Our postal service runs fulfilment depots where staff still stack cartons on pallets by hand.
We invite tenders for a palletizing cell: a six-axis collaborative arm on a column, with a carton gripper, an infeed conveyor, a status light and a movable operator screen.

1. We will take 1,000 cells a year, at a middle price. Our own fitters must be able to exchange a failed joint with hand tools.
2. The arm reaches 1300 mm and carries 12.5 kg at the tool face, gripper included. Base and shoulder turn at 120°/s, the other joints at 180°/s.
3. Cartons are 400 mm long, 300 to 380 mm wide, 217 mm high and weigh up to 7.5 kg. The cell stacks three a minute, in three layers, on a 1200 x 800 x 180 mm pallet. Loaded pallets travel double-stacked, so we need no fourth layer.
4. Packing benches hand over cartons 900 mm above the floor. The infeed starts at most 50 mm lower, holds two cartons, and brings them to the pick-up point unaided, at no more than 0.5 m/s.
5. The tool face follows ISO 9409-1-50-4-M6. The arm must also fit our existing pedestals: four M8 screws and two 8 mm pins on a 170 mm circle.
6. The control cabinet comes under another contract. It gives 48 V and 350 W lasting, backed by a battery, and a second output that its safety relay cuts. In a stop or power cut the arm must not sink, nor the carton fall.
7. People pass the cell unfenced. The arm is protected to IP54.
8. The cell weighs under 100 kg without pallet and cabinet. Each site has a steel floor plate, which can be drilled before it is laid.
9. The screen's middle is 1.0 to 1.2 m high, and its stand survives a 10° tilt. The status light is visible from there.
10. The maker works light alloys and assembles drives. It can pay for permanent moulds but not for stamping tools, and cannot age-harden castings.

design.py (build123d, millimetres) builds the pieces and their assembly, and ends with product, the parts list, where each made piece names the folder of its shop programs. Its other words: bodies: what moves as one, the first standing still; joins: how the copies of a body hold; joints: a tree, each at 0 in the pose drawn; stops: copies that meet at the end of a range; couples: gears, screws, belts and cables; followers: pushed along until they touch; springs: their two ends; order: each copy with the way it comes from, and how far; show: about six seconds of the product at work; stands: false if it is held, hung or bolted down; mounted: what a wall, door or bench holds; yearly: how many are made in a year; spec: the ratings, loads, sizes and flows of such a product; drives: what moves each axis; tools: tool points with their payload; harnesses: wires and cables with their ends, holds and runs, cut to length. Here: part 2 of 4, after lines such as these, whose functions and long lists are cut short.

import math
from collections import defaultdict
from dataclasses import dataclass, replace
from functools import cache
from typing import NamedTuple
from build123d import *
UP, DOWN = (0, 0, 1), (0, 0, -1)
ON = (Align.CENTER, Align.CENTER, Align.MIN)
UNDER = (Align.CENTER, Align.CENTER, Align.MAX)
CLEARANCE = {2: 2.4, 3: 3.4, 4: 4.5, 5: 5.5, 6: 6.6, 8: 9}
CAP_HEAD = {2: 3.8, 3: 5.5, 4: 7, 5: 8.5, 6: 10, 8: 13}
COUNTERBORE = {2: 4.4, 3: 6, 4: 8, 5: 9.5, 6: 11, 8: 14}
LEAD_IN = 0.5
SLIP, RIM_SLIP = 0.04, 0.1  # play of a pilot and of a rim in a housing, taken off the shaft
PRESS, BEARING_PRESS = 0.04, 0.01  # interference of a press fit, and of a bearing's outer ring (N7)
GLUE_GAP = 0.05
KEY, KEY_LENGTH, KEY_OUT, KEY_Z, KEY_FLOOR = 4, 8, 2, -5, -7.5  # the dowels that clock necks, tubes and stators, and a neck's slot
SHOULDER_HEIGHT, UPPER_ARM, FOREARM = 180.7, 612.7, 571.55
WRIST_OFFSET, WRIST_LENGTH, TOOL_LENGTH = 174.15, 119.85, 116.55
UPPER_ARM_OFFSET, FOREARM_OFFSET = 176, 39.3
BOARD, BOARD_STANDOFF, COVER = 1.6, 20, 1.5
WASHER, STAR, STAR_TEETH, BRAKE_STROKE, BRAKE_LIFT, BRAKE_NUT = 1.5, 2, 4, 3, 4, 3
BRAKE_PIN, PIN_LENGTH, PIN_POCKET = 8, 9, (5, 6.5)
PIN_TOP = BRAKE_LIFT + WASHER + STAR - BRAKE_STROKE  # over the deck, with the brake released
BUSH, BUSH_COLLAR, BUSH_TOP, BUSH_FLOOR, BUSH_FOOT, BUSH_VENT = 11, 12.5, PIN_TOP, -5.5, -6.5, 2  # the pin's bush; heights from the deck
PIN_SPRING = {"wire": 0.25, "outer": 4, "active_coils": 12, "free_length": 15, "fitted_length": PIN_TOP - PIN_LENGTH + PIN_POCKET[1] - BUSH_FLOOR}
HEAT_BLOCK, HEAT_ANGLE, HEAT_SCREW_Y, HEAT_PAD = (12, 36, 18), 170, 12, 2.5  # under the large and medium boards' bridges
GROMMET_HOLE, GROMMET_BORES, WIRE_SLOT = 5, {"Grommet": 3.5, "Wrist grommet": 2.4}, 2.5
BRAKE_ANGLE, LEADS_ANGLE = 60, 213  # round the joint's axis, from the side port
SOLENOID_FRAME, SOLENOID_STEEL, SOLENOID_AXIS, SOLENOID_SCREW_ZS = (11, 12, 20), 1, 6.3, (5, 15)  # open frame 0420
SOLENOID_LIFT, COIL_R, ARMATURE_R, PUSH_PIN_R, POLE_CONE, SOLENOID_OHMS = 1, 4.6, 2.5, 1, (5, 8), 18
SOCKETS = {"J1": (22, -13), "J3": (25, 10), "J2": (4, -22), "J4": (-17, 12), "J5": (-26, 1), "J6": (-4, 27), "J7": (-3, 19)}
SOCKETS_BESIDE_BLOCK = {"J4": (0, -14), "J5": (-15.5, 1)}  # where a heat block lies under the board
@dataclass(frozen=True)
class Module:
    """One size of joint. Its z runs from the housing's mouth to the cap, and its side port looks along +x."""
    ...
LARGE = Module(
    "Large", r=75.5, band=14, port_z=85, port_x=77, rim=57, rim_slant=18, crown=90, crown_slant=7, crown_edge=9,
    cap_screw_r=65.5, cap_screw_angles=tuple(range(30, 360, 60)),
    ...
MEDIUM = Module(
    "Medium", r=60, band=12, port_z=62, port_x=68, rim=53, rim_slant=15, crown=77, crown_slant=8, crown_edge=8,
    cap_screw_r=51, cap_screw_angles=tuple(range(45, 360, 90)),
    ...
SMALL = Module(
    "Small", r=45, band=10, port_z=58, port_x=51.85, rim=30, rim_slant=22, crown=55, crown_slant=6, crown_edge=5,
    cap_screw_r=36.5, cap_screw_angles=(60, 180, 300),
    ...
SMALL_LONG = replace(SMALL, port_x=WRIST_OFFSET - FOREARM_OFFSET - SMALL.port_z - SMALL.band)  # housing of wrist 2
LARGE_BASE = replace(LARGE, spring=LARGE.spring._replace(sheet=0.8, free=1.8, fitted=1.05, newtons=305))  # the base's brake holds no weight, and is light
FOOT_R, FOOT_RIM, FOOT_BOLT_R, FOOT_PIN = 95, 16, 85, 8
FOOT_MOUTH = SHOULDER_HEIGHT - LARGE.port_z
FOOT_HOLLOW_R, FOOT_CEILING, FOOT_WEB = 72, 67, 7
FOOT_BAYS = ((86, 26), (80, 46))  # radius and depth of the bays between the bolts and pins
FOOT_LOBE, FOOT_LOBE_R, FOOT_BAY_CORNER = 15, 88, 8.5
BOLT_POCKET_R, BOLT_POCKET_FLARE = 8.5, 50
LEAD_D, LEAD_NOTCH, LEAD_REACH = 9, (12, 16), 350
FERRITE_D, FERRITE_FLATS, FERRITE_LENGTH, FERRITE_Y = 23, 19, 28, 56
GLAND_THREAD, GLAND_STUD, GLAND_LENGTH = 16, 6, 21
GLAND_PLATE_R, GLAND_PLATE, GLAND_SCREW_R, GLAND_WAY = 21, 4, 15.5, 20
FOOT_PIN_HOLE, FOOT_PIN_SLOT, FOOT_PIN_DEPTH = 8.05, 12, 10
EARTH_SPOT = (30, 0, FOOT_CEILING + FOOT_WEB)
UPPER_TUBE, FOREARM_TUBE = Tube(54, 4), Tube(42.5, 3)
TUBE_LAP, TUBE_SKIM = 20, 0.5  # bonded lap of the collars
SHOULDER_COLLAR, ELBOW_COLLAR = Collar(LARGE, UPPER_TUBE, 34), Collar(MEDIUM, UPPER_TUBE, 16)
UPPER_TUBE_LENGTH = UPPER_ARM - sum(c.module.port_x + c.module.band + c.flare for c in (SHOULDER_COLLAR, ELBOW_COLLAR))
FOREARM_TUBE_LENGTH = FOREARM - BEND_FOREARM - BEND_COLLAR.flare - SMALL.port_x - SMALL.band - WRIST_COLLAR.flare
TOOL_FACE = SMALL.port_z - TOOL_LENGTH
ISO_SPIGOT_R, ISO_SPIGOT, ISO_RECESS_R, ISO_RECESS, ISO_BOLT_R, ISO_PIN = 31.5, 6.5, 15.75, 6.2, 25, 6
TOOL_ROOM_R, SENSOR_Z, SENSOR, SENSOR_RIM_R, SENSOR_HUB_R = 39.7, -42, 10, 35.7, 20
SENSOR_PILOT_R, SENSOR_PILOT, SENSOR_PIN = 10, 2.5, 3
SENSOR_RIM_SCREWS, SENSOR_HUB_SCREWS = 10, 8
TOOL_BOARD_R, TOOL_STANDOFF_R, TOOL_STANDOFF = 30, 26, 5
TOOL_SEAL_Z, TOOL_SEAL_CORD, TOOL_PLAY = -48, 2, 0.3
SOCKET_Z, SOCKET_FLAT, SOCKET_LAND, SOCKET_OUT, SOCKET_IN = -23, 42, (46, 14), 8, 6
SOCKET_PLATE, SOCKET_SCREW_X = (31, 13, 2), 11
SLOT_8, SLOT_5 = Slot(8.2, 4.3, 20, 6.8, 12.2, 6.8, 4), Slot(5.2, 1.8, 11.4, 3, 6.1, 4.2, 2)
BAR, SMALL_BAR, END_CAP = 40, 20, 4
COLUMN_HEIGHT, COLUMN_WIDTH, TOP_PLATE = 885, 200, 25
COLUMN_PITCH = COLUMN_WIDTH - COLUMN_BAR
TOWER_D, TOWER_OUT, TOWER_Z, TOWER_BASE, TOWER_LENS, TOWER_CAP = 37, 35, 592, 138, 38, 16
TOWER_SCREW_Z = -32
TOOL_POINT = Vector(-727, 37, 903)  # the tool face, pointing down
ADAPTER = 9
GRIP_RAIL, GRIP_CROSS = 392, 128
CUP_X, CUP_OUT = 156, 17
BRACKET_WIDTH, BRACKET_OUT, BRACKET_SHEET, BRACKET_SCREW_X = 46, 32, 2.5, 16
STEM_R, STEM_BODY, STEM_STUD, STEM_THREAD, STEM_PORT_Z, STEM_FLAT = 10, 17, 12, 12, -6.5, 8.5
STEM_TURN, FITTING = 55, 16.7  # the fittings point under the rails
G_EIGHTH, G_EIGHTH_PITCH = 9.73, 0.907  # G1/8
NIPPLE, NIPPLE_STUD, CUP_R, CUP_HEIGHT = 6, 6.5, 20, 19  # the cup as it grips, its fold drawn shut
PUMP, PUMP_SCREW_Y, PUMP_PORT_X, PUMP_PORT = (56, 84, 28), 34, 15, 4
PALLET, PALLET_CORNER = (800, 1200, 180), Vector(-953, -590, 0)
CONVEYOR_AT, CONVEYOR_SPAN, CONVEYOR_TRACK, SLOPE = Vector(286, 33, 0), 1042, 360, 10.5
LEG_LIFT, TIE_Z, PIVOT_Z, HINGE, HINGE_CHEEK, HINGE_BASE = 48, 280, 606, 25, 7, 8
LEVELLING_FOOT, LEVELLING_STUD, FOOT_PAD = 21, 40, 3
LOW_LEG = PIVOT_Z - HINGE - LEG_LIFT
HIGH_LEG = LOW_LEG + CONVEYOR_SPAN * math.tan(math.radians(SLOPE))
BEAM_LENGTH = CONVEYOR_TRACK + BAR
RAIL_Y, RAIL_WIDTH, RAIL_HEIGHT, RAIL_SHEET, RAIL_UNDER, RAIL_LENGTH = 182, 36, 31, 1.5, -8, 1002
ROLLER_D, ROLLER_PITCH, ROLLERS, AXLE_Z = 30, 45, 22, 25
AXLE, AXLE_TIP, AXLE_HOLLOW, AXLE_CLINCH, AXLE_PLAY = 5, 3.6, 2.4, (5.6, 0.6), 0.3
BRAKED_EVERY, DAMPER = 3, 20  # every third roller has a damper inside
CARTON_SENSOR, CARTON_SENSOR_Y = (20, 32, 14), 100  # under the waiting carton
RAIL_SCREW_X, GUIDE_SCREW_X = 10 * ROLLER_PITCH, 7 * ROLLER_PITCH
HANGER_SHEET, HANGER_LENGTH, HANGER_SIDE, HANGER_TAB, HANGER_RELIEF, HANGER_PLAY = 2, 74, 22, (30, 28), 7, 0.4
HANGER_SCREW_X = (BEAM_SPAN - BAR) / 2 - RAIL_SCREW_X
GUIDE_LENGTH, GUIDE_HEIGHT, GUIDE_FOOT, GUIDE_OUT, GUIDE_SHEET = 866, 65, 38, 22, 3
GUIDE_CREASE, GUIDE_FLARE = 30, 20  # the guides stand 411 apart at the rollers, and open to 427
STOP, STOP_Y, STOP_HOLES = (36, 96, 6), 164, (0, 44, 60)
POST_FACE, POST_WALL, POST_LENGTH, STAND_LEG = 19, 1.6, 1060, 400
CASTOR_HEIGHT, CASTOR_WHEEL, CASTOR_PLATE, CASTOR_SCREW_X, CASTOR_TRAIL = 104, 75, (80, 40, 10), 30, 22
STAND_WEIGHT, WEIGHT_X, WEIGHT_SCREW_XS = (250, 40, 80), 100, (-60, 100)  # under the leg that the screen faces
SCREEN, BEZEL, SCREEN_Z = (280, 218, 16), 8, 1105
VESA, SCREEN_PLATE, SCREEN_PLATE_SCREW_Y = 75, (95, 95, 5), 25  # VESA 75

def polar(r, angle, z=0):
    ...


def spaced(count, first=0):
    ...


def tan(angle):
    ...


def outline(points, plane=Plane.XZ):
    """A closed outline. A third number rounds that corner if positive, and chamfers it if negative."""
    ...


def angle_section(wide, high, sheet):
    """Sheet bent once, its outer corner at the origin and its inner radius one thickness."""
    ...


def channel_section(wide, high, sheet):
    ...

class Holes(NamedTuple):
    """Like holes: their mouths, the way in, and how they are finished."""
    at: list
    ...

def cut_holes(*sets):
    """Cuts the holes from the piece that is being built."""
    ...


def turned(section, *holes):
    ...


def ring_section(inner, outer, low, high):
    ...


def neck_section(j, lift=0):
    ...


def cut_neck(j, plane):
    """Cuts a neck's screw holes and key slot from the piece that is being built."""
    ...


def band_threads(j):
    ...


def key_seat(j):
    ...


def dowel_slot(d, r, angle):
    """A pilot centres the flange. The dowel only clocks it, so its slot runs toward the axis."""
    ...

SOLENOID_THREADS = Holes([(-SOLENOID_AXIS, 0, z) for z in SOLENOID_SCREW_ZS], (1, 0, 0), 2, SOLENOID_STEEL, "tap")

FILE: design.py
def armature_section(play=0, travel=0):
    """From the push pin up the pole's cone, and out through the frame's back."""
    (low, high), pin, r, top = POLE_CONE, PUSH_PIN_R + play, ARMATURE_R + play, SOLENOID_FRAME[2] + 0.5 + travel
    return [(pin, low), (pin + 0.5, low), (r, high), (r, top), (0, top)]


def make_solenoid():
    """Its base looks toward the joint's axis, and is screwed to the cover plate's tab.
    620 ampere-turns pull with 1 N across the whole stroke, and with 0.7 N when hot, against the spring's 0.28 N."""
    deep, wide, high = SOLENOID_FRAME
    with BuildPart() as solenoid:
        with Locations((deep / 2 - SOLENOID_AXIS, 0, high / 2)):
            Box(deep, wide, high)
            with Locations((SOLENOID_STEEL, 0, 0)):  # open frame
                Box(deep, wide, high - 2 * SOLENOID_STEEL, mode=Mode.SUBTRACT)
        Cylinder(COIL_R, high, align=ON)
        Cylinder(ARMATURE_R + 1, high + BRAKE_STROKE + 1.5, align=ON)  # the brass end cap stops the plunger, and so keeps the brake pin in
        revolve(outline([(0, 0), (PUSH_PIN_R + 0.05, 0), *armature_section(0.05, BRAKE_STROKE)]), Axis.Z, mode=Mode.SUBTRACT)
        cut_holes(SOLENOID_THREADS)
    return solenoid.part


def make_plunger():
    """Drawn pulled in. Its tip only bears on the brake pin, 1.5 outside the star's sweep, so the two needn't be in line."""
    tip = PIN_TOP - BOARD_STANDOFF - BOARD - SOLENOID_LIFT
    return turned([(0, tip), (PUSH_PIN_R, tip, -0.3), *armature_section()])


def brake_pin_section():
    r = (BRAKE_PIN - SLIP) / 2
    return [(0, 0), (r, 0, -0.3), (r, PIN_LENGTH, -0.3), (0, PIN_LENGTH)]


def make_brake_pin():
    """The solenoid holds it down in its bush. Let go, its spring lifts it between the star's teeth, whose flanks meet it squarely."""
    return turned(brake_pin_section(), Holes([(0, 0, 0)], UP, *PIN_POCKET))


def make_brake_spring():
    r = PIN_SPRING["outer"] / 2
    return turned(ring_section(r - PIN_SPRING["wire"], r, 0, PIN_SPRING["fitted_length"]))


BUSH_SECTION = [(0, BUSH_FOOT), ((BUSH + PRESS) / 2, BUSH_FOOT, -LEAD_IN), ((BUSH + PRESS) / 2, 0), (BUSH_COLLAR / 2, 0), (BUSH_COLLAR / 2, BUSH_TOP, -0.3), (0, BUSH_TOP)]
BUSH_HOLES = [Holes([(0, 0, BUSH_TOP)], DOWN, BRAKE_PIN - 0.2, BUSH_TOP - BUSH_FLOOR),
              Holes([(0, 0, BUSH_TOP)], DOWN, BRAKE_PIN, BUSH_TOP - BUSH_FLOOR - 0.5, "ream", countersink=BRAKE_PIN + 0.6),
              Holes([(0, 0, BUSH_TOP)], DOWN, BUSH_VENT, BUSH_TOP - BUSH_FOOT)]


def make_brake_bush():
    return turned(BUSH_SECTION, *BUSH_HOLES)


HEAT_BLOCK_HOLES = Holes([(0, y, HEAT_BLOCK[2]) for y in (-HEAT_SCREW_Y, HEAT_SCREW_Y)], DOWN, CLEARANCE[3], HEAT_BLOCK[2], counterbore=(COUNTERBORE[3], 11))


def make_heat_block():
    """It leads the bridges' heat from the board's underside into the housing."""
    with BuildPart() as block:
        Box(*HEAT_BLOCK, align=ON)
        cut_holes(HEAT_BLOCK_HOLES)
    return block.part


def make_heat_pad():
    with BuildPart() as pad:
        Box(*HEAT_BLOCK[:2], HEAT_PAD, align=ON)
    return pad.part


def board_outline(j):
    with BuildSketch() as board:
        Circle(j.board_r)
        with Locations((j.board_flat, 0)):  # way for the wires from the side port
            Rectangle(j.r, 2 * j.r, align=(Align.MIN, Align.CENTER), mode=Mode.SUBTRACT)
        for r, angle, wide in [(j.cap_screw_r, a, 8) for a in j.cap_screw_angles] + [(j.gear_bolt_r, j.reader_angle, 6)]:
            with PolarLocations(r + 5, 1, angle):
                SlotCenterToCenter(10, wide, mode=Mode.SUBTRACT)
        with PolarLocations(j.leads_r, 1, LEADS_ANGLE):  # the motor's leads slip out sideways when the board is changed
            Circle(3.5, mode=Mode.SUBTRACT)
            Rectangle(j.r, WIRE_SLOT, align=(Align.MIN, Align.CENTER), mode=Mode.SUBTRACT)
    return board.sketch


def board_openings(j):
    """For the wire tube's bush, and for the solenoid's push pin, which its hole keeps away from the star: middle and diameter."""
    return [((0, 0, 0), j.tube[0] + 2), (polar(j.plunger_r, BRAKE_ANGLE), 2 * PUSH_PIN_R + 1)]


def socket_spot(j, ref):
    return tuple(v * j.stator_r / SMALL.stator_r for v in (SOCKETS | SOCKETS_BESIDE_BLOCK if j.cooled else SOCKETS)[ref])


def make_drive_board(j):
    with BuildPart() as board:
        extrude(board_outline(j), BOARD)
        cut_holes(*[Holes([at], UP, d, BOARD) for at, d in board_openings(j)], Holes([polar(j.standoff_r, a) for a in spaced(3)], UP, 3.2, BOARD))
    return board.part


def cover_outline(j, tab):
    """The plate with the solenoid's tab lying flat, so far out."""
    with BuildSketch() as plate:
        Circle(0.3 * j.board_r)
        with PolarLocations(j.standoff_r / 2, 3):
            SlotCenterToCenter(j.standoff_r, 8)
        with PolarLocations(tab / 2, 1, BRAKE_ANGLE):
            Rectangle(tab, SOLENOID_FRAME[1])
        Rectangle(j.port_grommet_x, 5, align=(Align.MIN, Align.CENTER))
        with Locations((j.port_grommet_x, 0)):
            Circle(6)
        with Locations(Rot(0, 0, 180), Pos(j.port_grommet_x, 0)):  # open seats of the grommets, for the wires from shaft and side port
            Circle(GROMMET_HOLE / 2, mode=Mode.SUBTRACT)
            Rectangle(j.r, WIRE_SLOT, align=(Align.MIN, Align.CENTER), mode=Mode.SUBTRACT)
        with PolarLocations(j.standoff_r, 3):
            Circle(CLEARANCE[3] / 2, mode=Mode.SUBTRACT)
    return plate.sketch


def cover_tab(j):
    """The tab's outer face from the axis, and its length from the plate's top."""
    return j.plunger_r - SOLENOID_AXIS, j.cover_standoff - SOLENOID_LIFT


def tab_holes(j):
    at = Pos(0, 0, -j.cover_z) * j.solenoid_at
    return Holes([tuple((at * Pos(*p)).position) for p in SOLENOID_THREADS.at], polar(-1, BRAKE_ANGLE), CLEARANCE[2], COVER)


def make_cover_plate(j):
    """It holds the wires on the axis, high enough for plugs to leave the wire tube sideways under it, and carries the solenoid on a bent tab."""
    out, long = cover_tab(j)
    start, end = out - 2 * COVER - 1, COVER - long
    section = [(start, 0), (out - COVER, 0, COVER), (out - COVER, end), (out, end), (out, COVER, 2 * COVER), (start, COVER)]
    with BuildPart() as plate:
        extrude(cover_outline(j, start), COVER)
        extrude(outline(section, Plane.XZ.rotated((0, 0, BRAKE_ANGLE))), SOLENOID_FRAME[1] / 2, both=True)
        cut_holes(tab_holes(j))
    return plate.part


def make_grommet(d):
    bore, seat, rim, flange = d / 2, GROMMET_HOLE / 2, 4, 1.5
    return turned([(bore, -flange), (rim, -flange, 0.7), (rim, 0), (seat, 0), (seat, COVER), (rim, COVER), (rim, COVER + flange, 0.7), (bore, COVER + flange)])


# ================================================================ foot, tubes, tool flange
def foot_section():
    j, web_top = LARGE, FOOT_CEILING + FOOT_WEB
    seat = FOOT_MOUTH - j.band
    return [(FOOT_HOLLOW_R, 0), (FOOT_R, 0, -LEAD_IN), (FOOT_R, FOOT_RIM, 10), (j.r, seat), *neck_section(j, FOOT_MOUTH),
            (j.flange_r - 4, seat), (j.flange_r - 4, web_top, 2), (GLAND_WAY / 2, web_top), (GLAND_WAY / 2, FOOT_CEILING), (FOOT_HOLLOW_R, FOOT_CEILING, 6)]


def foot_bays(r):
    with BuildSketch() as bays:
        Circle(r)
        with Locations(*[polar(FOOT_LOBE_R, a) for a in (*spaced(4, 45), 0, 180)]):
            Circle(FOOT_LOBE, mode=Mode.SUBTRACT)
        fillet([v for v in bays.vertices() if abs(math.hypot(v.X, v.Y) - r) < 0.01], FOOT_BAY_CORNER)
    return bays.sketch


def bolt_pocket():
    """The flared pocket round a foot bolt that stands on +x."""
    tip, end = FOOT_BOLT_R - BOLT_POCKET_R / math.sin(math.radians(BOLT_POCKET_FLARE)), FOOT_R + 16
    half = (end - tip) * tan(BOLT_POCKET_FLARE)
    return outline([(tip, 0, BOLT_POCKET_R), (end, -half), (end, half)], Plane.XY)


FOOT_BOLTS = [polar(FOOT_BOLT_R, a) for a in spaced(4, 45)]
FOOT_PINS = [polar(FOOT_BOLT_R, a) for a in spaced(2)]
GLAND_SCREWS = [polar(GLAND_SCREW_R, a) for a in spaced(2, 60)]
FOOT_HOLES = [Holes(FOOT_BOLTS, UP, CLEARANCE[8], FOOT_RIM, countersink=CLEARANCE[8] + 2 * LEAD_IN),
              Holes(FOOT_PINS[:1], UP, FOOT_PIN_HOLE, FOOT_PIN_DEPTH, "ream", False, countersink=FOOT_PIN + 2 * LEAD_IN),
              Holes([(x, y, EARTH_SPOT[2]) for x, y, _ in GLAND_SCREWS] + [EARTH_SPOT], DOWN, 4, FOOT_WEB, "tap"),
              Holes([(x, y, FOOT_CEILING) for x in (-25, 25) for y in (16, 44)], UP, 4, 3, through=False)]


def foot_pin_slot():
    """One dowel of the column has a hole with play, the other this slot."""
    with BuildSketch() as slot:
        with Locations(FOOT_PINS[1]):
            SlotOverall(FOOT_PIN_SLOT, FOOT_PIN_HOLE)
    return slot.sketch


def make_foot():
    with BuildPart() as foot:
        revolve(outline(foot_section()), Axis.Z)
        for r, depth in FOOT_BAYS:
            extrude(foot_bays(r), depth, dir=UP, mode=Mode.SUBTRACT)
        with BuildSketch(Plane.XY.offset(FOOT_RIM)):
            for angle in spaced(4, 45):
                add(bolt_pocket(), rotation=angle)
        extrude(amount=FOOT_MOUTH, dir=UP, mode=Mode.SUBTRACT)
        with Locations((0, FOOT_R, 0)):
            Box(LEAD_NOTCH[0], 30, LEAD_NOTCH[1], align=ON, mode=Mode.SUBTRACT)
        extrude(foot_pin_slot(), FOOT_PIN_DEPTH, dir=UP, mode=Mode.SUBTRACT)
        cut_holes(*FOOT_HOLES)
        cut_neck(LARGE, Plane.XY.offset(FOOT_MOUTH))
    return foot.part


GLAND_PLATE_HOLES = [Holes(GLAND_SCREWS, UP, CLEARANCE[4], GLAND_PLATE), Holes([(0, 0, GLAND_PLATE)], DOWN, GLAND_THREAD, GLAND_PLATE, "tap", fine=1.5)]


def make_gland_plate():
    """It is bedded in flange sealant, and closes the hole that the lead's plugs pass."""
    return turned(ring_section(0, GLAND_PLATE_R, 0, GLAND_PLATE), *GLAND_PLATE_HOLES)


def make_lead_grommet():
    """It slides into the foot's notch; y from the foot's axis."""
    (wide, high), inside = LEAD_NOTCH, FOOT_BAYS[0][0] - 0.4
    with BuildPart() as grommet:
        with Locations((0, (inside + FOOT_R) / 2, 0)):
            Box(wide + 0.2, FOOT_R - inside, high, align=ON)
        with Locations((0, inside - 1, 0), (0, FOOT_R + 1, 0)):
            Box(wide + 4, 2, high, align=ON)
        cut_holes(Holes([(0, 0, high / 2)], (0, 1, 0), LEAD_D, FOOT_R + 2))
    return grommet.part


def make_gland():
    with BuildPart() as gland:
        revolve(outline([(0, -GLAND_LENGTH), (8.5, -GLAND_LENGTH, 3), (8.5, 0), (GLAND_THREAD / 2, 0), (GLAND_THREAD / 2, GLAND_STUD), (0, GLAND_STUD)]), Axis.Z)
        for z, high in ((-5, 5), (-17, 9)):
            with BuildSketch(Plane.XY.offset(z)):
                RegularPolygon(9, 6, major_radius=False)
            extrude(amount=high)
        Hole(LEAD_D / 2)
    return gland.part


def make_lead_ferrite():
    """Two half cores in a hinged case, which snaps shut round the lead."""
    with BuildPart() as ferrite:
        with BuildSketch():
            Circle(FERRITE_D / 2)
            Rectangle(FERRITE_D, FERRITE_FLATS, mode=Mode.INTERSECT)
        extrude(amount=FERRITE_LENGTH / 2, both=True)
        chamfer(ferrite.faces().filter_by(Axis.Z).edges(), 1)
        with PolarLocations(FERRITE_D / 2, 2):  # where the halves meet
            Box(1.2, 0.6, FERRITE_LENGTH, mode=Mode.SUBTRACT)
        Hole(LEAD_D / 2 + 0.5)
    return ferrite.part


def make_base_plug():
    nut, low, high = 15, 62, 88
    with BuildPart() as plug:
        revolve(outline([(0, 0), (7, 0), (8, 10), (14, 14), (14, 58), (12.5, 58), (12.5, low), (nut, low), (nut, high, 2), (11.5, high), (11.5, 74), (0, 74)]), Axis.Z)
        with Locations((0, 0, low)), PolarLocations(nut + 1.7, 12):  # the coupling nut's flutes
            Cylinder(2.5, high - low - 6, align=ON, mode=Mode.SUBTRACT)
    return plug.part


def collar_section(collar):
    j, tube, flare, _ = collar
    spigot, lap = j.flange_r - RIM_SLIP / 2, tube.r - tube.wall + TUBE_SKIM - GLUE_GAP
    bore, mouth = min(lap - 3, j.flange_r - 3 * j.screw - 2), j.flange_r - 3 * j.screw - 2
    outside = [(spigot, -j.band, -0.3), (spigot, 0), (j.r, 0), (j.r, 3.5, 3), (tube.r, flare - 4, 8), (tube.r, flare),
               (lap, flare), (lap, flare + TUBE_LAP, -LEAD_IN)]
    if mouth > bore:
        return outside + [(bore, flare + TUBE_LAP), (bore, flare - 6), (mouth, flare - 14), (mouth, -j.band, -LEAD_IN)]
    return outside + [(lap - 3, flare + TUBE_LAP), (lap - 3, 4), (bore, 0), (bore, -j.band, -LEAD_IN)]


def cross_pin_hole(r, angle, z, depth):
    """A flush dowel through tube and lap sets the collar's angle while the glue cures, and holds it if the bond fails."""
    return Holes([polar(r, angle, z)], polar(-1, angle), KEY, depth, "ream")


def collar_holes(collar):
    j, tube, flare, angle = collar
    return [*band_threads(j), key_seat(j), cross_pin_hole(tube.r - tube.wall + TUBE_SKIM, angle, flare + TUBE_LAP / 2, 4)]


def make_collar(collar):
    return turned(collar_section(collar), *collar_holes(collar))


def tube_holes(tube, length):
    return [cross_pin_hole(tube.r, SHOULDER_COLLAR.pin_angle, z, tube.wall) for z in (TUBE_LAP / 2, length - TUBE_LAP / 2)]


def tube_section(tube, length):
    bore, seat = tube.r - tube.wall, tube.r - tube.wall + TUBE_SKIM
    return [(seat, 0, -LEAD_IN), (tube.r, 0), (tube.r, length), (seat, length, -LEAD_IN), (seat, length - TUBE_LAP - 1),
            (bore, length - TUBE_LAP - 2), (bore, TUBE_LAP + 2), (seat, TUBE_LAP + 1)]


def make_upper_tube():
    return turned(tube_section(UPPER_TUBE, UPPER_TUBE_LENGTH), *tube_holes(UPPER_TUBE, UPPER_TUBE_LENGTH))


def make_forearm_tube():
    return turned(tube_section(FOREARM_TUBE, FOREARM_TUBE_LENGTH), *tube_holes(FOREARM_TUBE, FOREARM_TUBE_LENGTH))


def tool_housing_section():
    j, face, bore = SMALL, TOOL_FACE + ISO_SPIGOT, ISO_SPIGOT_R + TOOL_PLAY
    return [(bore, face, -0.3), (j.r, face, -2), (j.r, -j.band), *neck_section(j), (TOOL_ROOM_R, -j.band), (TOOL_ROOM_R, SENSOR_Z), (bore, SENSOR_Z, -0.8)]


def sensor_rim_spots(z):
    return [polar(SENSOR_RIM_R, a, z) for a in spaced(SENSOR_RIM_SCREWS)]


def sensor_hub_spots(z):
    return [polar(SENSOR_HUB_R, a, z) for a in spaced(SENSOR_HUB_SCREWS, 180 / SENSOR_HUB_SCREWS)]


def iso_bolts(z):
    return [polar(ISO_BOLT_R, a, z) for a in spaced(4, 45)]


HUB_PIN, RIM_PIN = (Holes([polar(r, a, SENSOR_Z)], DOWN, SENSOR_PIN, 5, "ream", False) for r, a in ((SENSOR_HUB_R, 0), (SENSOR_RIM_R, 180 / SENSOR_RIM_SCREWS)))
TOOL_HOUSING_HOLES = [Holes(sensor_rim_spots(SENSOR_Z), DOWN, 3, 6.5, "tap", False),
                      Holes([(0, -SOCKET_FLAT, SOCKET_Z)], (0, 1, 0), 8, 3, "tap", fine=0.5),
                      Holes([(x, -SOCKET_FLAT, SOCKET_Z) for x in (-SOCKET_SCREW_X, SOCKET_SCREW_X)], (0, 1, 0), 2, 4.5, "tap")]
TOOL_PLATE_HOLES = [Holes(iso_bolts(TOOL_FACE), UP, 6, 10, "tap", False, countersink=6 + 2 * LEAD_IN),
                    Holes([(0, -ISO_BOLT_R, TOOL_FACE)], UP, ISO_PIN, ISO_RECESS, "ream", False, countersink=ISO_PIN + 2 * LEAD_IN),
                    Holes(sensor_hub_spots(SENSOR_Z), DOWN, 4, 8, "tap", False)]
SENSOR_THREADS = Holes([polar(TOOL_STANDOFF_R, a, SENSOR_Z + SENSOR) for a in (30, 150, 225, 315)], DOWN, 3, 7, "tap")


def make_tool_housing():
    with BuildPart() as housing:
        revolve(outline(tool_housing_section()), Axis.Z)
        with Locations((0, -SOCKET_FLAT - 2, SOCKET_Z)):
            Box(SOCKET_LAND[0], 4, SOCKET_LAND[1], mode=Mode.SUBTRACT)
        cut_holes(*TOOL_HOUSING_HOLES, RIM_PIN)
        cut_neck(SMALL, Plane.XY)
    return housing.part


def make_socket_plate():
    with BuildPart() as plate:
        with BuildSketch():
            RectangleRounded(*SOCKET_PLATE[:2], 3)
            Circle(4.1, mode=Mode.SUBTRACT)
            with Locations((-SOCKET_SCREW_X, 0), (SOCKET_SCREW_X, 0)):
                Circle(CLEARANCE[2] / 2, mode=Mode.SUBTRACT)
        extrude(amount=SOCKET_PLATE[2])
    return plate.part


def tool_plate_section():
    rim, pilot, top = ISO_SPIGOT_R - 0.01, SENSOR_PILOT_R - SLIP / 2, SENSOR_Z + SENSOR_PILOT
    return [(0, TOOL_FACE + ISO_RECESS), (ISO_RECESS_R, TOOL_FACE + ISO_RECESS), (ISO_RECESS_R, TOOL_FACE, -LEAD_IN),
            (rim, TOOL_FACE, -1), (rim, SENSOR_Z - 0.5), (24, SENSOR_Z - 0.5), (23.5, SENSOR_Z), (pilot, SENSOR_Z), (pilot, top, -LEAD_IN), (0, top)]


TOOL_SEAL_GROOVE = ring_section(ISO_SPIGOT_R + TOOL_PLAY - 0.85 * TOOL_SEAL_CORD, ISO_SPIGOT_R, TOOL_SEAL_Z - 1.3, TOOL_SEAL_Z + 1.3)


def make_tool_plate():
    with BuildPart() as plate:
        revolve(outline(tool_plate_section()), Axis.Z)
        revolve(outline(TOOL_SEAL_GROOVE), Axis.Z, mode=Mode.SUBTRACT)
        cut_holes(*TOOL_PLATE_HOLES, HUB_PIN)
    return plate.part

def make_force_sensor():
    top, rim = SENSOR_Z + SENSOR, TOOL_ROOM_R - SLIP / 2
    with BuildPart() as sensor:
        revolve(outline([(SENSOR_PILOT_R, SENSOR_Z, -0.3), (rim, SENSOR_Z, -LEAD_IN), (rim, top), (SENSOR_PILOT_R, top)]), Axis.Z)
        with BuildSketch(Plane.XY.offset(SENSOR_Z)):  # four spokes carry the hub
            Circle(31.5)
            Circle(29.8, mode=Mode.SUBTRACT)
            with PolarLocations(30, 4):
                Rectangle(10, 7, mode=Mode.SUBTRACT)
        extrude(amount=SENSOR, mode=Mode.SUBTRACT)
        cut_holes(Holes(sensor_rim_spots(top), DOWN, CLEARANCE[3], SENSOR, counterbore=(COUNTERBORE[3], 3.5)),
                  Holes(sensor_hub_spots(top), DOWN, CLEARANCE[4], SENSOR, counterbore=(COUNTERBORE[4], 4.5)), SENSOR_THREADS,
                  Holes(HUB_PIN.at + RIM_PIN.at, UP, SENSOR_PIN + 0.05, 6, countersink=SENSOR_PIN + 0.8))
    return sensor.part


def make_tool_board():
    with BuildPart() as board:
        Cylinder(TOOL_BOARD_R, BOARD, align=ON)
        cut_holes(Holes([(x, y, 0) for x, y, _ in SENSOR_THREADS.at], UP, 3.2, BOARD))
    return board.part


def make_tool_socket():
    return turned([(0, -SOCKET_IN), (4, -SOCKET_IN), (4, 0), (5.5, 0), (5.5, 2), (4, 2), (4, SOCKET_OUT), (0, SOCKET_OUT)])


# ================================================================ slotted profiles
def t_slot(slot):
    """A slot in a face that lies on x = 0 and looks along +x."""
    half = [(1, slot.mouth / 2), (-slot.lip, slot.mouth / 2), (-slot.lip, slot.width / 2), (-slot.shoulder, slot.width / 2), (-slot.depth, slot.mouth / 2)]
    return outline(half + [(x, -y) for x, y in reversed(half)], Plane.XY)


def cores(grid, across, high, z=0):
    return [((i - (across - 1) / 2) * grid, (k - (high - 1) / 2) * grid, z) for i in range(across) for k in range(high)]


@cache
def profile_section(grid, across=1, high=1):
    slot = SLOT_8 if grid == BAR else SLOT_5
    with BuildSketch() as section:
        RectangleRounded(grid * across, grid * high, slot.corner)
        for turn, out, count in ((0, across, high), (90, high, across), (180, across, high), (270, high, across)):
            with Locations(*[Rot(0, 0, turn) * Pos(grid * out / 2, y) for _, y, _ in cores(grid, 1, count)]):
                add(t_slot(slot), mode=Mode.SUBTRACT)
        with Locations(*cores(grid, across, high)):
            Circle(slot.core / 2, mode=Mode.SUBTRACT)
        if grid == BAR:
            with GridLocations(grid * across - 10, grid * high - 10, 2, 2):  # corner voids
                Circle(2.6, mode=Mode.SUBTRACT)
        if high > 1:  # the void between the four cores
            RectangleRounded(grid * across - 10, 14, 3, mode=Mode.SUBTRACT)
            RectangleRounded(14, grid * high - 10, 3, mode=Mode.SUBTRACT)
            Circle(19, mode=Mode.SUBTRACT)
    return section.sketch


@cache
def post_section():
    void = [(8, 2.4, 1), (15.5, 4.1, 2), (18.5, 9.4, 1), (25.2, 5.5, 1)]
    with BuildSketch() as section:
        Polygon(*[tuple(Vector(POST_FACE, y).rotate(Axis.Z, a))[:2] for a in spaced(3) for y in (-BAR / 2, BAR / 2)], align=None)
        fillet(section.vertices(), 2)
        with PolarLocations(POST_FACE, 3):
            add(t_slot(SLOT_8), mode=Mode.SUBTRACT)
        with PolarLocations(0, 3, 60):  # corner voids
            add(outline(void + [(x, -y, r) for x, y, r in reversed(void)], Plane.XY), mode=Mode.SUBTRACT)
        Circle(POST_FACE - SLOT_8.depth - POST_WALL, mode=Mode.SUBTRACT)
    return section.sketch


class Bar(NamedTuple):
    """A length of profile along z."""
    section: Sketch
    length: float
    holes: list


def tapped_ends(spots, d, depth, *ends):
    return [Holes([(x, y, z) for x, y, _ in spots], DOWN if z else UP, d, depth, "tap", False) for z in ends]


def key_hole(z):
    """Lets a hex key through to a core screw whose head lies in the opposite slot."""
    return Holes([(BAR / 2, 0, z)], (-1, 0, 0), 7, BAR)


def conveyor_leg(length):
    return Bar(profile_section(BAR), length, [*tapped_ends(cores(BAR, 1, 1), 8, 30, 0, length), key_hole(TIE_Z - LEG_LIFT)])


TIE_LENGTH, BRACE_LENGTH, COLUMN_LENGTH = CONVEYOR_TRACK - BAR, CONVEYOR_SPAN - BAR, COLUMN_HEIGHT - TOP_PLATE
COLUMN_PROFILE = Bar(profile_section(BAR, 2, 2), COLUMN_LENGTH, tapped_ends(cores(BAR, 2, 2), 8, 26, 0, COLUMN_LENGTH))
LOW_LEG_PROFILE, HIGH_LEG_PROFILE = conveyor_leg(LOW_LEG), conveyor_leg(HIGH_LEG)
TIE_PROFILE = Bar(profile_section(BAR), TIE_LENGTH, [*tapped_ends(cores(BAR, 1, 1), 8, 20, 0, TIE_LENGTH), key_hole(TIE_LENGTH / 2)])
BRACE_PROFILE = Bar(profile_section(BAR), BRACE_LENGTH, tapped_ends(cores(BAR, 1, 1), 8, 20, 0, BRACE_LENGTH))
BEAM_PROFILE = Bar(profile_section(BAR), BEAM_LENGTH, [])
STAND_LEG_PROFILE = Bar(profile_section(BAR), STAND_LEG, tapped_ends(cores(BAR, 1, 1), 8, 20, 0))
POST_PROFILE = Bar(post_section(), POST_LENGTH, [Holes([polar(-27, a, BAR / 2)], polar(1, a), 6, 36) for a in spaced(3)])
GRIP_RAIL_PROFILE = Bar(profile_section(SMALL_BAR), GRIP_RAIL, [
    Holes([(SMALL_BAR / 2, 0, GRIP_RAIL / 2 + z) for z in (-SMALL_BAR, SMALL_BAR)], (-1, 0, 0), CLEARANCE[5], SMALL_BAR, counterbore=(9, SLOT_5.depth + 0.2))])
CROSSPIECE_PROFILE = Bar(profile_section(SMALL_BAR, 3, 1), GRIP_CROSS, [
    *tapped_ends(cores(2 * SMALL_BAR, 2, 1), 5, 14, 0, GRIP_CROSS),
    Holes([(x, -SMALL_BAR / 2, GRIP_CROSS / 2 + y) for x, y, _ in iso_bolts(0)], (0, 1, 0), CLEARANCE[6], SMALL_BAR, counterbore=(COUNTERBORE[6], 6.5))])


def make_profile(bar):
    with BuildPart() as profile:
        extrude(bar.section, bar.length, dir=UP)
        cut_holes(*bar.holes)
    return profile.part


def make_end_cap(grid):
    slot = SLOT_8 if grid == BAR else SLOT_5
    with BuildPart() as cap:
        with BuildSketch():
            RectangleRounded(grid, grid, slot.corner)
        extrude(amount=END_CAP)
        chamfer(cap.faces().sort_by(Axis.Z)[-1].edges(), 0.8)
        Cylinder((slot.core + PRESS) / 2, 8, align=UNDER)  # its ribbed peg, drawn plain
    return cap.part


def slot_nut_thread(slot, d):
    return Holes([(0, 0, -0.5)], DOWN, d, slot.depth - 1.5, "tap")


def make_slot_nut(slot, d):
    """It lies along x in a slot whose face is z = 0."""
    neck, wing = slot.mouth / 2 - 0.15, 0.36 * slot.width
    half = [(neck, -0.5), (neck, -slot.lip), (wing, -slot.lip), (wing, -slot.shoulder - 0.5), (neck, 1 - slot.depth)]
    with BuildPart() as nut:
        extrude(outline(half + [(-y, z) for y, z in reversed(half)], Plane.YZ), slot.width / 2, both=True)
        cut_holes(slot_nut_thread(slot, d))
    return nut.part


# ================================================================ column
COLUMN_SCREWS = [(x + u, y + v, TOP_PLATE) for x, y, _ in cores(COLUMN_PITCH, 2, 2) for u, v, _ in cores(BAR, 2, 2)]
TOP_PLATE_HOLES = [Holes(COLUMN_SCREWS, DOWN, CLEARANCE[8], TOP_PLATE, counterbore=(COUNTERBORE[8], 11)),
                   Holes([(x, y, TOP_PLATE) for x, y, _ in FOOT_BOLTS], DOWN, 8, TOP_PLATE, "tap"),
                   Holes([(x, y, TOP_PLATE) for x, y, _ in FOOT_PINS], DOWN, FOOT_PIN, 12, "ream", False)]


def make_top_plate():
    with BuildPart() as plate:
        Box(COLUMN_WIDTH, COLUMN_WIDTH, TOP_PLATE, align=ON)
        fillet(plate.edges().filter_by(Axis.Z), SLOT_8.corner)
        cut_holes(*TOP_PLATE_HOLES)
    return plate.part


def make_tower_base():
    """Wall bracket, shelf and tube of the signal tower; the wall is at y = TOWER_OUT."""
    with BuildPart() as base:
        with BuildSketch():
            Circle(TOWER_OUT)
            Rectangle(2 * TOWER_OUT, TOWER_OUT, align=(Align.CENTER, Align.MIN))
        extrude(amount=-16)
        with Locations((0, TOWER_OUT - 3, 12)):
            Box(2 * TOWER_OUT + 4, 6, 64, align=UNDER)
        for x in (-TOWER_OUT + 2, 0, TOWER_OUT - 2):  # gussets
            extrude(outline([(TOWER_OUT - 6, -16), (0, -16), (TOWER_OUT - 6, -50)], Plane.YZ.offset(x)), 2, both=True)
        Cylinder(TOWER_D / 2, TOWER_BASE, align=ON)
        cut_holes(Holes([(x, TOWER_OUT, TOWER_SCREW_Z) for x in (-BAR / 2, BAR / 2)], (0, -1, 0), CLEARANCE[6], 6))
    return base.part


def make_tower_lens():
    r = TOWER_D / 2
    with BuildPart() as lens:
        revolve(outline([(0, 0), (r, 0, -0.8), (r, TOWER_LENS, -0.8), (0, TOWER_LENS)]), Axis.Z)
        with PolarLocations(r, 24, 7.5):  # flutes, which spread the light
            Box(0.8, 0.8, TOWER_LENS, align=ON, rotation=(0, 0, 45), mode=Mode.SUBTRACT)
    return lens.part


def make_tower_cap():
    return turned([(0, 0), (TOWER_D / 2, 0), (TOWER_D / 2, TOWER_CAP, 3), (0, TOWER_CAP)])


# ================================================================ gripper
def adapter_section():
    spigot = ISO_RECESS_R - SLIP / 2
    return [(10, -ADAPTER), (ISO_SPIGOT_R, -ADAPTER, -LEAD_IN), (ISO_SPIGOT_R, 0, -LEAD_IN), (spigot, 0), (spigot, 4, -LEAD_IN), (10, 4)]


ADAPTER_HOLES = Holes(iso_bolts(0), DOWN, CLEARANCE[6], ADAPTER)


def adapter_slot():
    return dowel_slot(ISO_PIN, ISO_BOLT_R, -90)


def make_adapter():
    with BuildPart() as adapter:
        revolve(outline(adapter_section()), Axis.Z)
        cut_holes(ADAPTER_HOLES)
        extrude(adapter_slot(), ADAPTER, dir=DOWN, mode=Mode.SUBTRACT)
    return adapter.part


BRACKET_HOLES = [Holes([(0, CUP_OUT, 0)], UP, STEM_STUD + 0.5, BRACKET_SHEET),
                 Holes([(x, 0, SMALL_BAR / 2) for x in (-BRACKET_SCREW_X, BRACKET_SCREW_X)], (0, 1, 0), CLEARANCE[4], BRACKET_SHEET)]


def make_cup_bracket():
    with BuildPart() as bracket:
        extrude(outline(angle_section(BRACKET_OUT, SMALL_BAR, BRACKET_SHEET), Plane.YZ), BRACKET_WIDTH / 2, both=True)
        cut_holes(*BRACKET_HOLES)
    return bracket.part


STEM_HOLES = [Holes([(0, 0, -STEM_BODY)], UP, G_EIGHTH, 7, "tap", False, fine=G_EIGHTH_PITCH), Holes([(0, 0, -STEM_BODY)], UP, 7, STEM_BODY - 3.2),
              Holes([(0, -STEM_FLAT, STEM_PORT_Z)], (0, 1, 0), 5, STEM_FLAT - 2.3, "tap")]


STEM_SECTION = [(0, -STEM_BODY), (STEM_R, -STEM_BODY, -1.5), (STEM_R, 0), (STEM_STUD / 2, 0), (STEM_STUD / 2, STEM_THREAD, -1.2), (0, STEM_THREAD)]
STEM_RELIEF = ring_section(4.7, STEM_STUD / 2, 0, 3)


def make_cup_stem():
    with BuildPart() as stem:
        revolve(outline(STEM_SECTION), Axis.Z)
        revolve(outline(STEM_RELIEF), Axis.Z, mode=Mode.SUBTRACT)
        with Locations((0, -STEM_FLAT - 2, 0), (0, STEM_FLAT + 2, 0)):
            Box(2 * STEM_R, 4, STEM_BODY, align=UNDER, mode=Mode.SUBTRACT)
        cut_holes(*STEM_HOLES)
    return stem.part


def make_cup_nipple():
    hexagon, barb = 1 - NIPPLE, -NIPPLE - 4
    with BuildPart() as nipple:  # G1/8 stud, sealing ring, and the barbed post that the cup is drawn over
        revolve(outline([(2, NIPPLE_STUD), (G_EIGHTH / 2, NIPPLE_STUD), (G_EIGHTH / 2, 0), (6.8, 0), (6.8, -NIPPLE), (4, -NIPPLE),
                         (4, barb), (5, barb), (3.8, barb - 2), (2, barb - 2)]), Axis.Z)
        with BuildSketch(Plane.XY.offset(-1)):
            RegularPolygon(7, 6, major_radius=False)
            Circle(2, mode=Mode.SUBTRACT)
        extrude(amount=hexagon)
    return nipple.part


def make_suction_cup():
    lip, fold = -CUP_HEIGHT, CUP_R - 1.6
    return turned([(3.5, 0), (7, 0), (7.5, -2), (fold, lip + 4), (fold, lip + 3), (13, lip + 2.2), (CUP_R, lip + 0.8), (CUP_R, lip), (CUP_R - 2, lip),
                   (11, lip + 1.6), (11, lip + 2.8), (fold - 2.2, lip + 3.8), (6.5, -4), (3.5, -4)])


def make_hose_fitting():
    with BuildPart() as fitting:
        revolve(outline([(0, -4), (2.5, -4), (2.5, 0), (4.9, 0), (4.9, 14.5), (3.2, 14.5), (3.2, 15.5), (4.5, 15.5), (4.5, FITTING), (0, FITTING)]), Axis.Z)
        with BuildSketch():
            RegularPolygon(5, 6, major_radius=False)
        extrude(amount=4)
        cut_holes(Holes([(0, 0, FITTING)], DOWN, 2.5, FITTING + 4, counterbore=(4, 15)))
    return fitting.part


def make_vacuum_pump():
    with BuildPart() as pump:
        Box(*PUMP, align=UNDER)
        fillet(pump.edges().filter_by(Axis.Z), 6)
        with Locations(*[Plane((x, y * PUMP[1] / 2, STEM_PORT_Z), z_dir=(0, y, 0)) for x in (-PUMP_PORT_X, PUMP_PORT_X) for y in (-1, 1)]):  # push-in ports
            Cylinder(4.5, 2 * PUMP_PORT)
            Cylinder(2, 22, mode=Mode.SUBTRACT)
        cut_holes(Holes([(0, y, -PUMP[2]) for y in (-PUMP_SCREW_Y, PUMP_SCREW_Y)], UP, CLEARANCE[4], PUMP[2], counterbore=(8.5, PUMP[2] - 3)))
    return pump.part


# ================================================================ conveyor
def hinge_half(width, d):
    """A fork on z = 0 whose pivot lies along y."""
    with BuildPart() as fork:
        with BuildSketch(Plane.XZ):
            Polygon((-BAR / 2, 0), (BAR / 2, 0), (BAR / 2, HINGE_BASE + 4), (13, HINGE + 4), (-13, HINGE + 4), (-BAR / 2, HINGE_BASE + 4), align=None)
            with Locations((0, HINGE)):
                Circle(14)
        extrude(amount=width / 2, both=True)
        with Locations((0, 0, HINGE_BASE)):
            Box(BAR, width - 2 * HINGE_CHEEK, 2 * HINGE, align=ON, mode=Mode.SUBTRACT)
        Box(BAR, BAR, HINGE_BASE, align=ON)
        cut_holes(Holes([(0, 0, 0)], UP, CLEARANCE[d], HINGE_BASE))
    return fork.part


EYE_WIDTH = BAR - 2 * HINGE_CHEEK
PIVOT_THREADS = [Holes([(0, side * EYE_WIDTH / 2, HINGE)], (0, -side, 0), 8, HINGE_CHEEK, "tap") for side in (-1, 1)]


def make_hinge_fork():
    with BuildPart() as fork:
        add(hinge_half(BAR, 8))
        cut_holes(*[Holes([(0, side * BAR / 2, HINGE)], (0, -side, 0), 8.4, HINGE_CHEEK, countersink=2.24 * 8) for side in (-1, 1)])
    return fork.part


def make_hinge_eye():
    with BuildPart() as eye:
        add(hinge_half(EYE_WIDTH, 6))
        cut_holes(*PIVOT_THREADS)
    return eye.part


def make_levelling_foot():
    top = LEVELLING_FOOT + LEVELLING_STUD  # its base tilts on a ball; drawn as one piece
    with BuildPart() as foot:
        revolve(outline([(0, FOOT_PAD), (20, FOOT_PAD), (20, FOOT_PAD + 1), (9, 15), (4, 15), (4, top), (0, top)]), Axis.Z)
        with BuildSketch(Plane.XY.offset(LEVELLING_FOOT)):
            RegularPolygon(5, 6, major_radius=False)
        extrude(amount=-5)
    return foot.part


def make_foot_pad():
    return turned(ring_section(0, 20, 0, FOOT_PAD))


AXLE_HOLES = {1: AXLE + AXLE_PLAY, -1: AXLE_TIP + AXLE_PLAY}  # in the rail's inner and outer wall
ROLLER_XS = [(k - (ROLLERS - 1) / 2) * ROLLER_PITCH for k in range(ROLLERS)]
RAIL_SCREW_XS = (-RAIL_SCREW_X, -GUIDE_SCREW_X, GUIDE_SCREW_X, RAIL_SCREW_X)


def make_roller_rail():
    with BuildPart() as rail:
        extrude(outline(channel_section(RAIL_WIDTH, RAIL_HEIGHT, RAIL_SHEET), Plane.YZ), RAIL_LENGTH / 2, both=True)
        cut_holes(*[Holes([(x, 0, AXLE_Z) for x in ROLLER_XS], (0, side, 0), d, RAIL_WIDTH / 2) for side, d in AXLE_HOLES.items()],
                  Holes([(x, 0, 0) for x in RAIL_SCREW_XS], UP, CLEARANCE[5], RAIL_SHEET))
    return rail.part


def make_roller(bore):
    half, inner, hub = RAIL_WIDTH / 2 - RAIL_SHEET - 0.3, bore / 2, bore / 2 + 2.5
    return turned([(inner, -half), (hub, -half), (hub, 1 - half), (ROLLER_D / 2, 1 - half), (ROLLER_D / 2, half - 1), (hub, half - 1), (hub, half), (inner, half)])


def make_damper_hub():
    half = RAIL_WIDTH / 2 - RAIL_SHEET - 0.1
    return turned(ring_section((AXLE - 2 * PRESS) / 2, DAMPER / 2, -half, half))


def axle_section(tail):
    """From the head, along the shank to its shoulder, which spaces the rail's walls, and on through the outer wall to a hollow tail."""
    shoulder, floor = RAIL_SHEET - RAIL_WIDTH, 0.5 - RAIL_WIDTH
    return [(0, 1.8), (3.4, 1.8), (4, 1.2), (4, 0), (AXLE / 2, 0), (AXLE / 2, shoulder), (AXLE_TIP / 2, shoulder), *tail, (AXLE_HOLLOW / 2, floor), (0, floor)]


def make_roller_axle():
    """Its tail is rolled over once it is fitted."""
    rim, end = AXLE_CLINCH[0] / 2, -RAIL_WIDTH - AXLE_CLINCH[1]
    return turned(axle_section([(AXLE_TIP / 2, -RAIL_WIDTH), (rim, -RAIL_WIDTH), (rim, end), (AXLE_HOLLOW / 2, end)]))


HANGER_SIDE_HOLES = Holes([(x, -RAIL_WIDTH, 14) for x in (22, 42, 62)], (0, 1, 0), 3, 2 * RAIL_WIDTH)
HANGER_HOLES = [Holes([(0, 0, HANGER_SHEET - RAIL_UNDER)], (1, 0, 0), CLEARANCE[6], HANGER_SHEET), Holes([(HANGER_SCREW_X, 0, 0)], UP, CLEARANCE[5], HANGER_SHEET)]


def make_rail_hanger():
    with BuildPart() as hanger:
        tray = channel_section(RAIL_WIDTH + HANGER_PLAY + 2 * HANGER_SHEET, HANGER_SIDE, HANGER_SHEET)
        extrude(outline(tray, Plane.YZ.offset(HANGER_RELIEF)), HANGER_LENGTH - HANGER_RELIEF, dir=(1, 0, 0))
        extrude(outline(angle_section(HANGER_RELIEF, HANGER_TAB[1], HANGER_SHEET)), HANGER_TAB[0] / 2, both=True)
        cut_holes(*HANGER_HOLES, HANGER_SIDE_HOLES)
    return hanger.part


def make_side_guide():
    """Above its crease it leans outward, and leads in a carton that is laid aside."""
    t, edge = GUIDE_SHEET, Vector((GUIDE_CREASE - GUIDE_HEIGHT) * tan(GUIDE_FLARE), GUIDE_HEIGHT)
    section = [*angle_section(GUIDE_FOOT, GUIDE_HEIGHT, t)[:4], (t, GUIDE_CREASE + t * tan(GUIDE_FLARE / 2), 2 * t),
               tuple(edge + Vector(polar(t, GUIDE_FLARE)))[:2], tuple(edge)[:2], (0, GUIDE_CREASE, t)]
    with BuildPart() as guide:
        extrude(outline(section, Plane.YZ), GUIDE_LENGTH / 2, both=True)
        cut_holes(Holes([(x, GUIDE_OUT, 0) for x in (-GUIDE_SCREW_X, GUIDE_SCREW_X)], UP, CLEARANCE[5], GUIDE_SHEET))
    return guide.part


def make_carton_sensor():
    """Its bracket lies on z = 0, with the screw at the origin, and its lenses look along +y."""
    wide, high, deep = CARTON_SENSOR
    with BuildPart() as sensor:
        with Locations((wide / 2, 0, 0)):
            Box(2 * wide, high, 2, align=ON)
        with Locations((wide, 0, 0)):
            Box(wide, high, deep, align=ON)
        cut_holes(Holes([(0, 0, 0)], UP, CLEARANCE[6], 2), Holes([(wide + x, high / 2, deep / 2) for x in (-4.5, 4.5)], (0, -1, 0), 7, 0.5))
    return sensor.part


def make_end_stop():
    with BuildPart() as stop:
        with BuildSketch():
            with Locations((0, (STOP[1] - BAR) / 2)):
                RectangleRounded(*STOP[:2], 3)
            with Locations(*[(0, y) for y in STOP_HOLES]):
                Circle(CLEARANCE[6] / 2, mode=Mode.SUBTRACT)
        extrude(amount=STOP[2])
    return stop.part


# ================================================================ screen stand, pallet, cartons
CASTOR_AXLE = Plane((CASTOR_TRAIL, 0, CASTOR_WHEEL / 2 - CASTOR_HEIGHT), z_dir=(0, 1, 0))


def make_castor_plate():
    with BuildPart() as plate:
        Box(*CASTOR_PLATE, align=UNDER)
        Cylinder(5, 45, align=UNDER)  # swivel pin
        cut_holes(Holes([(x, 0, -CASTOR_PLATE[2]) for x in (-CASTOR_SCREW_X, CASTOR_SCREW_X)], UP, CLEARANCE[6], CASTOR_PLATE[2], counterbore=(12, CASTOR_PLATE[2] - 3)))
    return plate.part


def make_castor_fork():
    """Hood, swivel head and the pedal that locks wheels and swivel."""
    with BuildPart() as fork:
        with Locations(CASTOR_AXLE):
            Cylinder(CASTOR_WHEEL / 2 - 3, 20)
            Cylinder(8, 23.6)
            Hole(4.05)
        with Locations((0, 0, -CASTOR_PLATE[2])):
            Cylinder(11, 50, align=UNDER)
            Cylinder(16, 14, align=UNDER)
            Cylinder(5.05, 36, align=UNDER, mode=Mode.SUBTRACT)
        extrude(outline([(40, -52), (66, -44), (74, -36), (70, -33), (62, -38), (40, -42)]), 11.5, both=True)
    return fork.part


def make_castor_wheels():
    r = CASTOR_WHEEL / 2
    with BuildPart() as wheels:
        with Locations(CASTOR_AXLE.offset(-19), CASTOR_AXLE.offset(19)):
            Cylinder(r, 14)
        fillet(wheels.edges().filter_by(GeomType.CIRCLE), 4)
        with Locations(CASTOR_AXLE.offset(-26), CASTOR_AXLE.offset(26)):
            Cylinder(r - 8, 3, mode=Mode.SUBTRACT)
        with Locations(CASTOR_AXLE):
            Cylinder(4, 30)
    return wheels.part


WEIGHT_HOLES = Holes([(x, 0, -STAND_WEIGHT[2]) for x in WEIGHT_SCREW_XS], UP, CLEARANCE[6], STAND_WEIGHT[2], counterbore=(COUNTERBORE[6], STAND_WEIGHT[2] - 20))


def make_stand_weight():
    with BuildPart() as weight:
        Box(*STAND_WEIGHT, align=UNDER)
        cut_holes(WEIGHT_HOLES)
    return weight.part


VESA_THREADS = Holes(cores(VESA, 2, 2), UP, 4, 7, "tap")
SCREEN_PLATE_SINKS = Holes([(0, y, SCREEN_PLATE[2]) for y in (-SCREEN_PLATE_SCREW_Y, SCREEN_PLATE_SCREW_Y)], DOWN, CLEARANCE[6], SCREEN_PLATE[2], countersink=13.6)


def make_screen_plate():
    with BuildPart() as plate:
        with BuildSketch():
            RectangleRounded(*SCREEN_PLATE[:2], 8)
        extrude(amount=SCREEN_PLATE[2])
        cut_holes(Holes(VESA_THREADS.at, UP, CLEARANCE[4], SCREEN_PLATE[2]), SCREEN_PLATE_SINKS)
    return plate.part


def make_screen_glass(room=0):
    with BuildPart() as glass:
        with Locations((0, 0, SCREEN[2])):
            Box(SCREEN[0] - 2 * (BEZEL - room), SCREEN[1] - 2 * (BEZEL - room), 1.5, align=UNDER)
    return glass.part


def make_screen():
    with BuildPart() as screen:
        with BuildSketch():
            RectangleRounded(*SCREEN[:2], 12)
        extrude(amount=SCREEN[2])
        chamfer(screen.faces().sort_by(Axis.Z)[0].edges(), 9)
        add(make_screen_glass(room=1.2), mode=Mode.SUBTRACT)
        cut_holes(VESA_THREADS)
    return screen.part


def timber(*size):
    """A board or block with eased edges."""
    with BuildPart() as piece:
        Box(*size, align=ON)
        chamfer(piece.edges().filter_by(Plane.XY), 1.5)
    return piece.part


def make_pallet():
    wide, long, high = PALLET
    board, runner = 22, 25
    rows = (72.5, long / 2, long - 72.5)
    with BuildPart() as pallet:
        for x, width in ((50, 100), (wide / 2, 145), (wide - 50, 100)):  # runners and blocks
            with Locations((x, long / 2, 0)):
                add(timber(width, long, runner))
            with Locations(*[(x, y, runner) for y in rows]):
                add(timber(width, 145, high - runner - 2 * board))
        with Locations(*[(wide / 2, y, high - 2 * board) for y in rows]):
            add(timber(wide, 145, board))
        for x, width in ((72.5, 145), (237, 100), (wide / 2, 145), (wide - 237, 100), (wide - 72.5, 145)):
            with Locations((x, long / 2, high - board)):
                add(timber(width, long, board))
            with Locations(*[(x, y, high) for y in rows]), GridLocations(0.55 * width, 85, 2, 2):  # sunk nail heads
                Cylinder(4, 3, mode=Mode.SUBTRACT)
        with Locations((wide / 2, long / 2, 0)), GridLocations(wide, long, 2, 2):
            Box(38, 38, high, align=ON, rotation=(0, 0, 45), mode=Mode.SUBTRACT)
    return pallet.part


def make_carton(size):
    with BuildPart() as carton:
        Box(*size, align=ON)
        fillet(carton.edges(), 2)
        with Locations((0, 0, size[2])):  # where the flaps meet
            Box(size[0], 1.5, 2, mode=Mode.SUBTRACT)
    return carton.part


# ================================================================ standard parts
BUTTON_HEAD = {3: 5.7, 4: 7.6, 5: 9.5, 6: 10.5, 8: 14}
CAP_KEY = {2: 1.5, 3: 2.5, 4: 3, 5: 4, 6: 5, 8: 6}
LOW_KEY = {3: 2, 4: 2.5, 5: 3, 6: 4, 8: 5}
NUTS = {"ISO7040 M5": (5, 8, 4.7), "ISO4032 M8": (8, 13, 6.8), "ISO4035 M12": (12, 18, 6)}
STUD = 6  # male end of a standoff


@cache
def make_screw(standard, d, length):
    head, top, key = {
        "ISO4762": lambda: ([(d / 2, 0), (CAP_HEAD[d] / 2, 0), (CAP_HEAD[d] / 2, d)], d, CAP_KEY[d]),
        "ISO7380": lambda: ([(d / 2, 0), (BUTTON_HEAD[d] / 2, 0), (BUTTON_HEAD[d] / 2, 0.1 * d), (0.7 * d, 0.37 * d), (0.4 * d, 0.55 * d)], 0.55 * d, LOW_KEY[d]),
        "ISO10642": lambda: ([(d / 2, -0.62 * d), (1.12 * d, 0)], 0, LOW_KEY[d])}[standard]()
    with BuildPart() as screw:
        revolve(outline([(0, -length), (d / 2, -length, -0.1 * d), *head, (0, top)]), Axis.Z)
        with BuildSketch(Plane.XY.offset(top)):
            RegularPolygon(key / 2, 6, major_radius=False)
        extrude(amount=-0.4 * d, mode=Mode.SUBTRACT)
    return screw.part


def make_nut(name):
    d, flats, high = NUTS[name]
    with BuildPart() as nut:
        with BuildSketch():
            RegularPolygon(flats / 2, 6, major_radius=False)
            Circle(d / 2, mode=Mode.SUBTRACT)
        extrude(amount=high)
        if name.startswith("ISO7040"):  # collar with the locking ring
            revolve(outline([(d / 2, high), (0.75 * d, high), (0.64 * d, high + 1.5), (d / 2, high + 1.5)]), Axis.Z)
    return nut.part


def make_dowel(d, length):
    r = d / 2 + 0.005  # m6
    return turned([(0, 0), (r, 0, -0.4), (r, length, -0.4), (0, length)])


def standoff_thread(length):
    return Holes([(0, 0, length)], DOWN, 3, min(length - 0.5, STUD), "tap")


def make_standoff(length):
    with BuildPart() as standoff:
        with BuildSketch():
            RegularPolygon(2.75, 6, major_radius=False, rotation=30)
        extrude(amount=length)
        Cylinder(1.5, STUD, align=UNDER)
        cut_holes(standoff_thread(length))
    return standoff.part


X, Y, Z = Vector(1, 0, 0), Vector(0, 1, 0), Vector(0, 0, 1)


def arm_angles(point):
    """Heading of the arm, and the slopes of upper arm and forearm, with the tool face at this point, looking down."""
    out = math.sqrt(point.X ** 2 + point.Y ** 2 - WRIST_OFFSET ** 2)
    heading = math.atan2(point.Y, point.X) % math.tau - math.atan2(WRIST_OFFSET, out)
    run, rise = out - WRIST_LENGTH, point.Z + TOOL_LENGTH - COLUMN_HEIGHT - SHOULDER_HEIGHT
    span, line = math.hypot(run, rise), math.atan2(rise, run)
    upper = line + math.acos((UPPER_ARM ** 2 + span ** 2 - FOREARM ** 2) / (2 * UPPER_ARM * span))
    fore = line - math.acos((FOREARM ** 2 + span ** 2 - UPPER_ARM ** 2) / (2 * FOREARM * span))
    return [math.degrees(a) for a in (heading, upper, fore)]


HEADING, UPPER_SLOPE, FORE_SLOPE = arm_angles(TOOL_POINT)
AHEAD, SIDE = X.rotate(Axis.Z, HEADING), Y.rotate(Axis.Z, HEADING)
UPPER_WAY, FORE_WAY = (AHEAD.rotate(Axis((0, 0, 0), -SIDE), slope) for slope in (UPPER_SLOPE, FORE_SLOPE))
BASE_MIDDLE = Z * (COLUMN_HEIGHT + SHOULDER_HEIGHT)
SHOULDER_MIDDLE = BASE_MIDDLE + SIDE * UPPER_ARM_OFFSET
ELBOW_MIDDLE = SHOULDER_MIDDLE + UPPER_WAY * UPPER_ARM
BEND_MIDDLE = ELBOW_MIDDLE - SIDE * (UPPER_ARM_OFFSET - FOREARM_OFFSET)
WRIST_1_MIDDLE = BEND_MIDDLE + FORE_WAY * FOREARM
WRIST_2_MIDDLE = WRIST_1_MIDDLE + SIDE * (WRIST_OFFSET - FOREARM_OFFSET)
WRIST_3_MIDDLE = WRIST_2_MIDDLE + AHEAD * WRIST_LENGTH


def frame(origin, x, z):
    return Plane(origin, x_dir=x, z_dir=z).location


def point(at, p=(0, 0, 0)):
    return (at * Pos(*p)).position


def way(at, v=UP):
    return point(at, v) - at.position


class ArmJoint(NamedTuple):
    name: str
    module: Module
    at: Location  # the housing's mouth
    out: Location  # the same place, turned as the piece that the output is screwed into
    housing_body: str
    output_body: str


def arm_joint(name, j, middle, port, axis, clocking, housing_body, output_body):
    mouth = middle - axis * j.port_z
    return ArmJoint(name, j, frame(mouth, port, axis), frame(mouth, clocking, axis), housing_body, output_body)


LINKS = ("ground", "shoulder link", "upper arm", "forearm", "wrist 1 link", "wrist 2 link", "tool")
ARM = BASE, SHOULDER, ELBOW, WRIST_1, WRIST_2, WRIST_3 = (
    arm_joint("base", LARGE_BASE, BASE_MIDDLE, SIDE, Z, X, "shoulder link", "ground"),
    arm_joint("shoulder", LARGE, SHOULDER_MIDDLE, UPPER_WAY, SIDE, Z, "upper arm", "shoulder link"),
    arm_joint("elbow", MEDIUM, ELBOW_MIDDLE, -UPPER_WAY, SIDE, FORE_WAY, "upper arm", "forearm"),
    arm_joint("wrist 1", SMALL, WRIST_1_MIDDLE, -FORE_WAY, -SIDE, -AHEAD, "forearm", "wrist 1 link"),
    arm_joint("wrist 2", SMALL_LONG, WRIST_2_MIDDLE, -SIDE, -AHEAD, Z, "wrist 1 link", "wrist 2 link"),
    arm_joint("wrist 3", SMALL, WRIST_3_MIDDLE, -AHEAD, Z, X, "wrist 2 link", "tool"))

# ================================================================ pieces
ALU, PROFILE_ALU, CAST_ALU, SHEET_ALU = "aluminium 6061-T6", "aluminium 6063-T6", "aluminium A356", "aluminium 5052-H32"
